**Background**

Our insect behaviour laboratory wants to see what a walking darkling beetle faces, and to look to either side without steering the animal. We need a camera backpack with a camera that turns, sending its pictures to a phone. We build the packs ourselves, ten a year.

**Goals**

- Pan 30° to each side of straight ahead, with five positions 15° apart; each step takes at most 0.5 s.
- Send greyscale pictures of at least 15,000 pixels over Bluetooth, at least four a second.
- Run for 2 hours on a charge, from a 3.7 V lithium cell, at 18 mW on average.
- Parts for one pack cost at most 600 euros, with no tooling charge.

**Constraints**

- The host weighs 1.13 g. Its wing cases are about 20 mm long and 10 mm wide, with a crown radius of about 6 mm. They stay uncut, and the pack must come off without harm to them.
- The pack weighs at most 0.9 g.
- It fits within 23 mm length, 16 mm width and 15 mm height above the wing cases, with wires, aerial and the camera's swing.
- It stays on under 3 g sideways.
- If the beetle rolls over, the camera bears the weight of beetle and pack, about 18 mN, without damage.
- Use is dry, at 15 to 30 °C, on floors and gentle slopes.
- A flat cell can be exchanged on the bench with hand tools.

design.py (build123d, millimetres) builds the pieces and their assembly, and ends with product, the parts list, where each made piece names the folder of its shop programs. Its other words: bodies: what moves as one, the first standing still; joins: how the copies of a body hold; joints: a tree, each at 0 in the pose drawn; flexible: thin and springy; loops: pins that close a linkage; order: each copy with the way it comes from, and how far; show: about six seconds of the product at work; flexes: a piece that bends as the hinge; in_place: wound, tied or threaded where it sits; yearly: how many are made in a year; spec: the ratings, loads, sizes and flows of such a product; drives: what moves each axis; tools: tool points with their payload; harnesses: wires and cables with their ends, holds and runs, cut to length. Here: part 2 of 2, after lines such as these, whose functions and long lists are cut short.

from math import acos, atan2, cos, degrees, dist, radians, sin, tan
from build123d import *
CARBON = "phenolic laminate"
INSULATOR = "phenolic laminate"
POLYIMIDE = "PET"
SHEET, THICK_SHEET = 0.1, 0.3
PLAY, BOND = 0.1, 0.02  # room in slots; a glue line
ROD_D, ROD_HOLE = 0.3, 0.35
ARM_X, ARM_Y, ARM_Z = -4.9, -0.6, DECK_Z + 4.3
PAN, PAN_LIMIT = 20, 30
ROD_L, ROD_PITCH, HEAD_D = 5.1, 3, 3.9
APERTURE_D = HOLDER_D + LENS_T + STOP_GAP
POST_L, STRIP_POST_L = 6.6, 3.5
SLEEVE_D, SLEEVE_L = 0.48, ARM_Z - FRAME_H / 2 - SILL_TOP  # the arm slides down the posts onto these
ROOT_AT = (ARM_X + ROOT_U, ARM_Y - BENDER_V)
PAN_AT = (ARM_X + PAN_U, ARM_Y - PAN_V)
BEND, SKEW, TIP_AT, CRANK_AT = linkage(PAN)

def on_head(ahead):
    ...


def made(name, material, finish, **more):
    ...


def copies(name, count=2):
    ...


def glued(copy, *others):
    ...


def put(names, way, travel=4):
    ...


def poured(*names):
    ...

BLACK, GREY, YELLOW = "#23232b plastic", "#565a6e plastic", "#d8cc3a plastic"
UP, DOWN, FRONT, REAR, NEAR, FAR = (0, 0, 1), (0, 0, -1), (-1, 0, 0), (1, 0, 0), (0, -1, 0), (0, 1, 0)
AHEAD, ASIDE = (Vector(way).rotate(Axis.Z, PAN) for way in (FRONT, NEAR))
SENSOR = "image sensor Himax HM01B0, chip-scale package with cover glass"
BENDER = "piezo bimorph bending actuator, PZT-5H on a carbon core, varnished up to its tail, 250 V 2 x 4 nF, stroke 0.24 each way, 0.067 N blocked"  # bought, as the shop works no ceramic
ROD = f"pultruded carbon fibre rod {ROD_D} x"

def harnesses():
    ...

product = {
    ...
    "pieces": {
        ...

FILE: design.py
        "Post sleeve": {"bought": f"polyimide tube {SLEEVE_D} x {ROD_D + BOND:g}, {SLEEVE_L:.1f} long", "finish": BLACK, "grams": 0.0004},
        "Post": {"bought": f"{ROD} {POST_L}", "finish": BLACK, "grams": 0.0007},
        "Strip post": {"bought": f"{ROD} {STRIP_POST_L}", "finish": BLACK, "grams": 0.0003},
        "Camera rod": {"bought": f"{ROD} {ROD_L}", "finish": GREY, "grams": 0.0005},
        **made("Spine skin", CARBON, BLACK),
        **made("Spine film", POLYIMIDE, YELLOW),
        **made("Flange skin", CARBON, BLACK),
        **made("Flange film", POLYIMIDE, YELLOW),
        **made("Root bulkhead", INSULATOR, BLACK),
        **made("Guard upright", INSULATOR, BLACK),
        **made("Wire guard", INSULATOR, BLACK),
        "Bender core": {"bought": BENDER, "finish": BLACK, "grams": 0.0009, "flexible": True},  # its two plates bend with it
        "Piezo plate": {"bought": BENDER, "finish": "#77758c plastic", "grams": 0.0113},
        "Root stiffener": {"bought": BENDER, "finish": GREY, "grams": 0.0007},
        "Tip stiffener": {"bought": BENDER, "finish": GREY, "grams": 0.0002},
        **{name: {"bought": "cyanoacrylate resin, one drop", "material": "resin", "finish": GREY, "grams": 0.0002} for name in ("Rod fillet", "Foot fillet", "Twin fillet", "Top fillet", "Web bead", "Tip fillet", "Guard fillet")},
        "Wire bead": {"bought": "flexible UV-curing resin, one drop", "material": "resin", "finish": "#b9b4c4 plastic", "grams": 0.0008},
        "Root potting": {"bought": "epoxy resin, one drop", "material": "resin", "finish": BLACK, "grams": 0.002},
        **made("Front bulkhead skin", CARBON, BLACK),
        **made("Pan film", POLYIMIDE, YELLOW, flexible=True),
        **made("Pivot leaf skin", CARBON, BLACK),
        **made("Tip link skin", CARBON, BLACK),
        **made("Drive film", POLYIMIDE, YELLOW, flexible=True),
        **made("Coupler skin", CARBON, BLACK),
        **made("Crank leaf skin", CARBON, BLACK),
        **made("Output web", CARBON, GREY),
        **made("Head yoke", CARBON, BLACK),
        "Image sensor": {"bought": SENSOR, "finish": "#1e4640 plastic", "grams": 0.003},
        "Sensor window": {"bought": SENSOR, "finish": "clear", "grams": 0.004},
        "Light seal": {"bought": "opaque black epoxy resin, one drop", "material": "resin", "finish": BLACK, "grams": 0.001},
        **made("Lens spacer", CARBON, BLACK),
        **made("Lens holder", CARBON, BLACK),
        "Lens": {"bought": "plano-convex lens 1.5, N-LASF9, focal length 1", "material": "glass", "finish": "clear", "grams": 0.0048},
        **made("Hood wall", CARBON, BLACK),
        **made("Aperture plate", CARBON, GREY),
    },
    "bodies": {
        "pack": [],
        "bender": ["Bender core-1", *copies("Piezo plate"), *copies("Tip stiffener"), *copies("Tip link skin"), "Tip fillet-1"],
        "coupler": ["Drive film-1", *copies("Coupler skin")],
        "head": [*copies("Pivot leaf skin"), *copies("Crank leaf skin"), "Output web-1", *copies("Camera rod"), *copies("Web bead", 4), *copies("Rod fillet"), "Head yoke-1", "Sensor board-1", "Image sensor-1",
                 "Sensor window-1", "Light seal-1", "Wire bead-1", "Lens spacer-1", "Lens holder-1", "Lens-1", *copies("Hood wall", 4), "Aperture plate-1"],
    },
    "joins": [
        *[join for k in (1, 2) for join in glued(f"Cell tab-{k}", "Cell-1", f"Tab seal-{k}")],  # the cell maker's hot-melt sealant
        *glued("Cell wrap-1", "Cell-1", "Mounting pad-1", "Boost board-1", "Radio board-1", "Sill floor-1"),  # tape that peels off to change the cell
        *glued("Sill floor-1", "Post sill-1", "Boost board-1", "Radio board-1"),
        *glued("Saddle plate-1", "Mounting pad-1", "Saddle foot-1"),
        *glued("Cement bed-1", "Saddle foot-1", "Beetle-1"),
        ["Inductor core-1", "Boost board-1", "solder"],
        *[join for k in (1, 2, 3) for join in glued(f"Post-{k}", f"Post sleeve-{k}")],
        *glued("Foot fillet-1", "Post sill-1", "Post sleeve-1"),
        *glued("Twin fillet-1", "Post sill-1", "Post sleeve-2", "Post sleeve-3"),
        *glued("Top fillet-1", "Terminal strip-1", "Post-1", "Strip post-1"),
        *glued("Top fillet-2", "Flange skin-4", "Post-2", "Post-3"),
        *glued("Spine skin-1", *copies("Post", 3), "Strip post-1", "Spine film-1", "Flange skin-2", "Flange skin-3"),  # the posts' glue wicks into the flanges' holes
        *glued("Spine skin-2", "Spine film-1", "Flange skin-2", "Flange skin-3", "Root bulkhead-1", "Front bulkhead skin-1"),
        *glued("Flange film-1", "Flange skin-1", "Flange skin-2"),
        *glued("Flange film-2", "Flange skin-3", "Flange skin-4"),
        *glued("Terminal strip-1", "Flange skin-4", "Wire bead-2"),
        *glued("Guard fillet-1", "Flange skin-4", "Guard upright-1"),
        *glued("Guard upright-1", "Wire guard-1"),
        *glued("Root potting-1", *copies("Root stiffener"), "Spine skin-2", "Root bulkhead-1", *copies("Flange skin", 4)),
        *glued("Tip fillet-1", *copies("Tip link skin"), *copies("Tip stiffener")),
        *glued("Pan film-1", *copies("Front bulkhead skin"), *copies("Pivot leaf skin")),
        *glued("Drive film-1", *copies("Tip link skin"), *copies("Coupler skin"), *copies("Crank leaf skin")),
        *glued("Output web-1", "Pivot leaf skin-1", "Crank leaf skin-2"),
        *[join for k in (1, 2) for join in glued(f"Web bead-{k}", "Pivot leaf skin-2", f"Camera rod-{k}") + glued(f"Web bead-{5 - k}", "Crank leaf skin-1", f"Camera rod-{k}")],
        *[join for k in (1, 2) for join in glued(f"Rod fillet-{k}", "Head yoke-1", f"Camera rod-{k}")],
        *glued("Sensor board-1", "Head yoke-1", "Wire bead-1"),
        ["Image sensor-1", "Sensor board-1", "solder"],
        *glued("Lens spacer-1", "Sensor window-1"),
        *glued("Light seal-1", "Sensor board-1", "Sensor window-1", *copies("Hood wall", 4)),
        *glued("Lens holder-1", "Lens-1", *copies("Hood wall", 4)),
        *glued("Aperture plate-1", *copies("Hood wall", 4)),
    ],
    "joints": [
        {"name": "pan", "type": "hinge", "on": "pack", "moves": "head", "at": [*PAN_AT, ARM_Z], "axis": UP, "range": [-PAN_LIMIT - PAN, PAN_LIMIT - PAN], "flexes": "Pan film-1"},
        {"name": "crank hinge", "type": "hinge", "on": "head", "moves": "coupler", "at": [*CRANK_AT, ARM_Z], "axis": UP, "flexes": "Drive film-1"},
        {"name": "tip hinge", "type": "hinge", "on": "coupler", "moves": "bender", "at": [*TIP_AT, ARM_Z], "axis": UP, "flexes": "Drive film-1"},
    ],
    "loops": [{"between": ["bender", "pack"], "at": [*ROOT_AT, ARM_Z], "axis": UP}],  # no pin: the bender curves along its length
    # The bender pushes the coupler, and its force is given at the pan axis
    "drives": [{"joint": "pan", "by": ["Root stiffener-1", "Piezo plate-1"], "rated": 0.000015, "peak": 0.00002, "speed": 150}],  # 0.05 and 0.067 N through the coupler
    "tools": [{"on": "Aperture plate-1", "at": on_head(APERTURE_D + SHEET).position, "payload_kg": 0.000024}],
    "harnesses": harnesses(),
    "order": [
        # The layers of these five laminates go on the pins in their sheets; each laminate is one part when it is cut free
        {"group": "spine", "steps": [{"put": ["Spine skin-1"]}, put("Spine film-1", NEAR), put("Spine skin-2", NEAR)]},
        {"group": "lower flange", "steps": [{"put": ["Flange skin-1"]}, put("Flange film-1", UP), put("Flange skin-2", UP)]},
        {"group": "upper flange", "steps": [{"put": ["Flange skin-3"]}, put("Flange film-2", UP), put("Flange skin-4", UP)]},
        {"group": "pan hinge", "steps": [{"put": ["Pan film-1"]}, *[put(f"{link} skin-{k}", side) for k, side in ((1, REAR), (2, FRONT)) for link in ("Front bulkhead", "Pivot leaf")]]},
        {"group": "drive link", "steps": [{"put": ["Drive film-1"]}, *[put(f"{link} skin-{k}", side) for k, side in ((1, REAR), (2, FRONT)) for link in ("Tip link", "Coupler", "Crank leaf")]]},
        {"group": "bender", "steps": [{"put": ["Bender core-1"]},  # it comes ready bonded; these steps are its maker's
                                      *[put(f"{layer}-{k}", side) for k, side in ((1, FAR), (2, NEAR)) for layer in ("Piezo plate", "Root stiffener", "Tip stiffener")]]},
        {"group": "hood", "steps": [{"put": ["Lens holder-1"]}, put("Lens-1", AHEAD), *map(put, copies("Hood wall", 4), (DOWN, ASIDE, UP, -ASIDE)), put("Aperture plate-1", AHEAD)]},
        # with the camera's wires on a bench reader. The rods bottom on the board through the yoke, and the linkage is threaded on them.
        {"group": "camera", "steps": [{"put": ["Sensor board-1"]}, put(["Image sensor-1", "Sensor window-1"], AHEAD), poured("Wire bead-1"),
                                      put("Lens spacer-1", AHEAD), put("@hood", AHEAD), poured("Light seal-1"),
                                      put("Head yoke-1", -AHEAD), put(copies("Camera rod"), -AHEAD), poured(*copies("Rod fillet")),
                                      put("@pan hinge", -AHEAD), put("Output web-1", -AHEAD), put("@drive link", -AHEAD), poured(*copies("Web bead", 4))]},
        {"group": "arm", "steps": [{"put": ["@spine"]}, put("@lower flange", DOWN), put("@upper flange", UP), put("Strip post-1", UP), put("Root bulkhead-1", REAR),
                                   put("@bender", FRONT, 15), poured("Root potting-1"), put("@camera", FRONT), poured("Tip fillet-1")]},
        {"group": "converter", "steps": [{"put": ["Boost board-1"]}, put(["Inductor core-1", "Inductor winding-1"], UP)]},
        # All but the cell's own leads is soldered away from the cell
        {"group": "deck", "steps": [{"put": ["Sill floor-1"]}, put("Post sill-1", UP), put("Radio board-1", FAR), put("@converter", NEAR),
                                    *[put(copy, UP, 8) for copy in copies("Post", 3) + copies("Post sleeve", 3)], poured("Foot fillet-1", "Twin fillet-1"),
                                    put("@arm", UP, 6), put("Terminal strip-1", UP), poured(*copies("Top fillet")), poured("Wire bead-2"),
                                    put("Guard upright-1", UP), poured("Guard fillet-1"), put("Wire guard-1", UP)]},
        {"put": ["Cell-1", *copies("Tab seal"), *copies("Cell tab")]},
        {"put": ["Cell wrap-1"], "in_place": "wound"},
        put("Mounting pad-1", DOWN), put("Saddle plate-1", DOWN), put("Saddle foot-1", DOWN), put("@deck", UP),
        poured("Cement bed-1"), put("Beetle-1", DOWN, 10),
    ],
    "show": [step for angle in (30, 15, 0, -15, -30, PAN) for step in ({"move": {"pan": angle - PAN}, "seconds": 0.7}, {"move": {"pan": angle - PAN}, "seconds": 0.3})],
    "spec": {"grams": 1.83, "volts": 3.7, "watts": 0.018, "run_hours": 2},
}
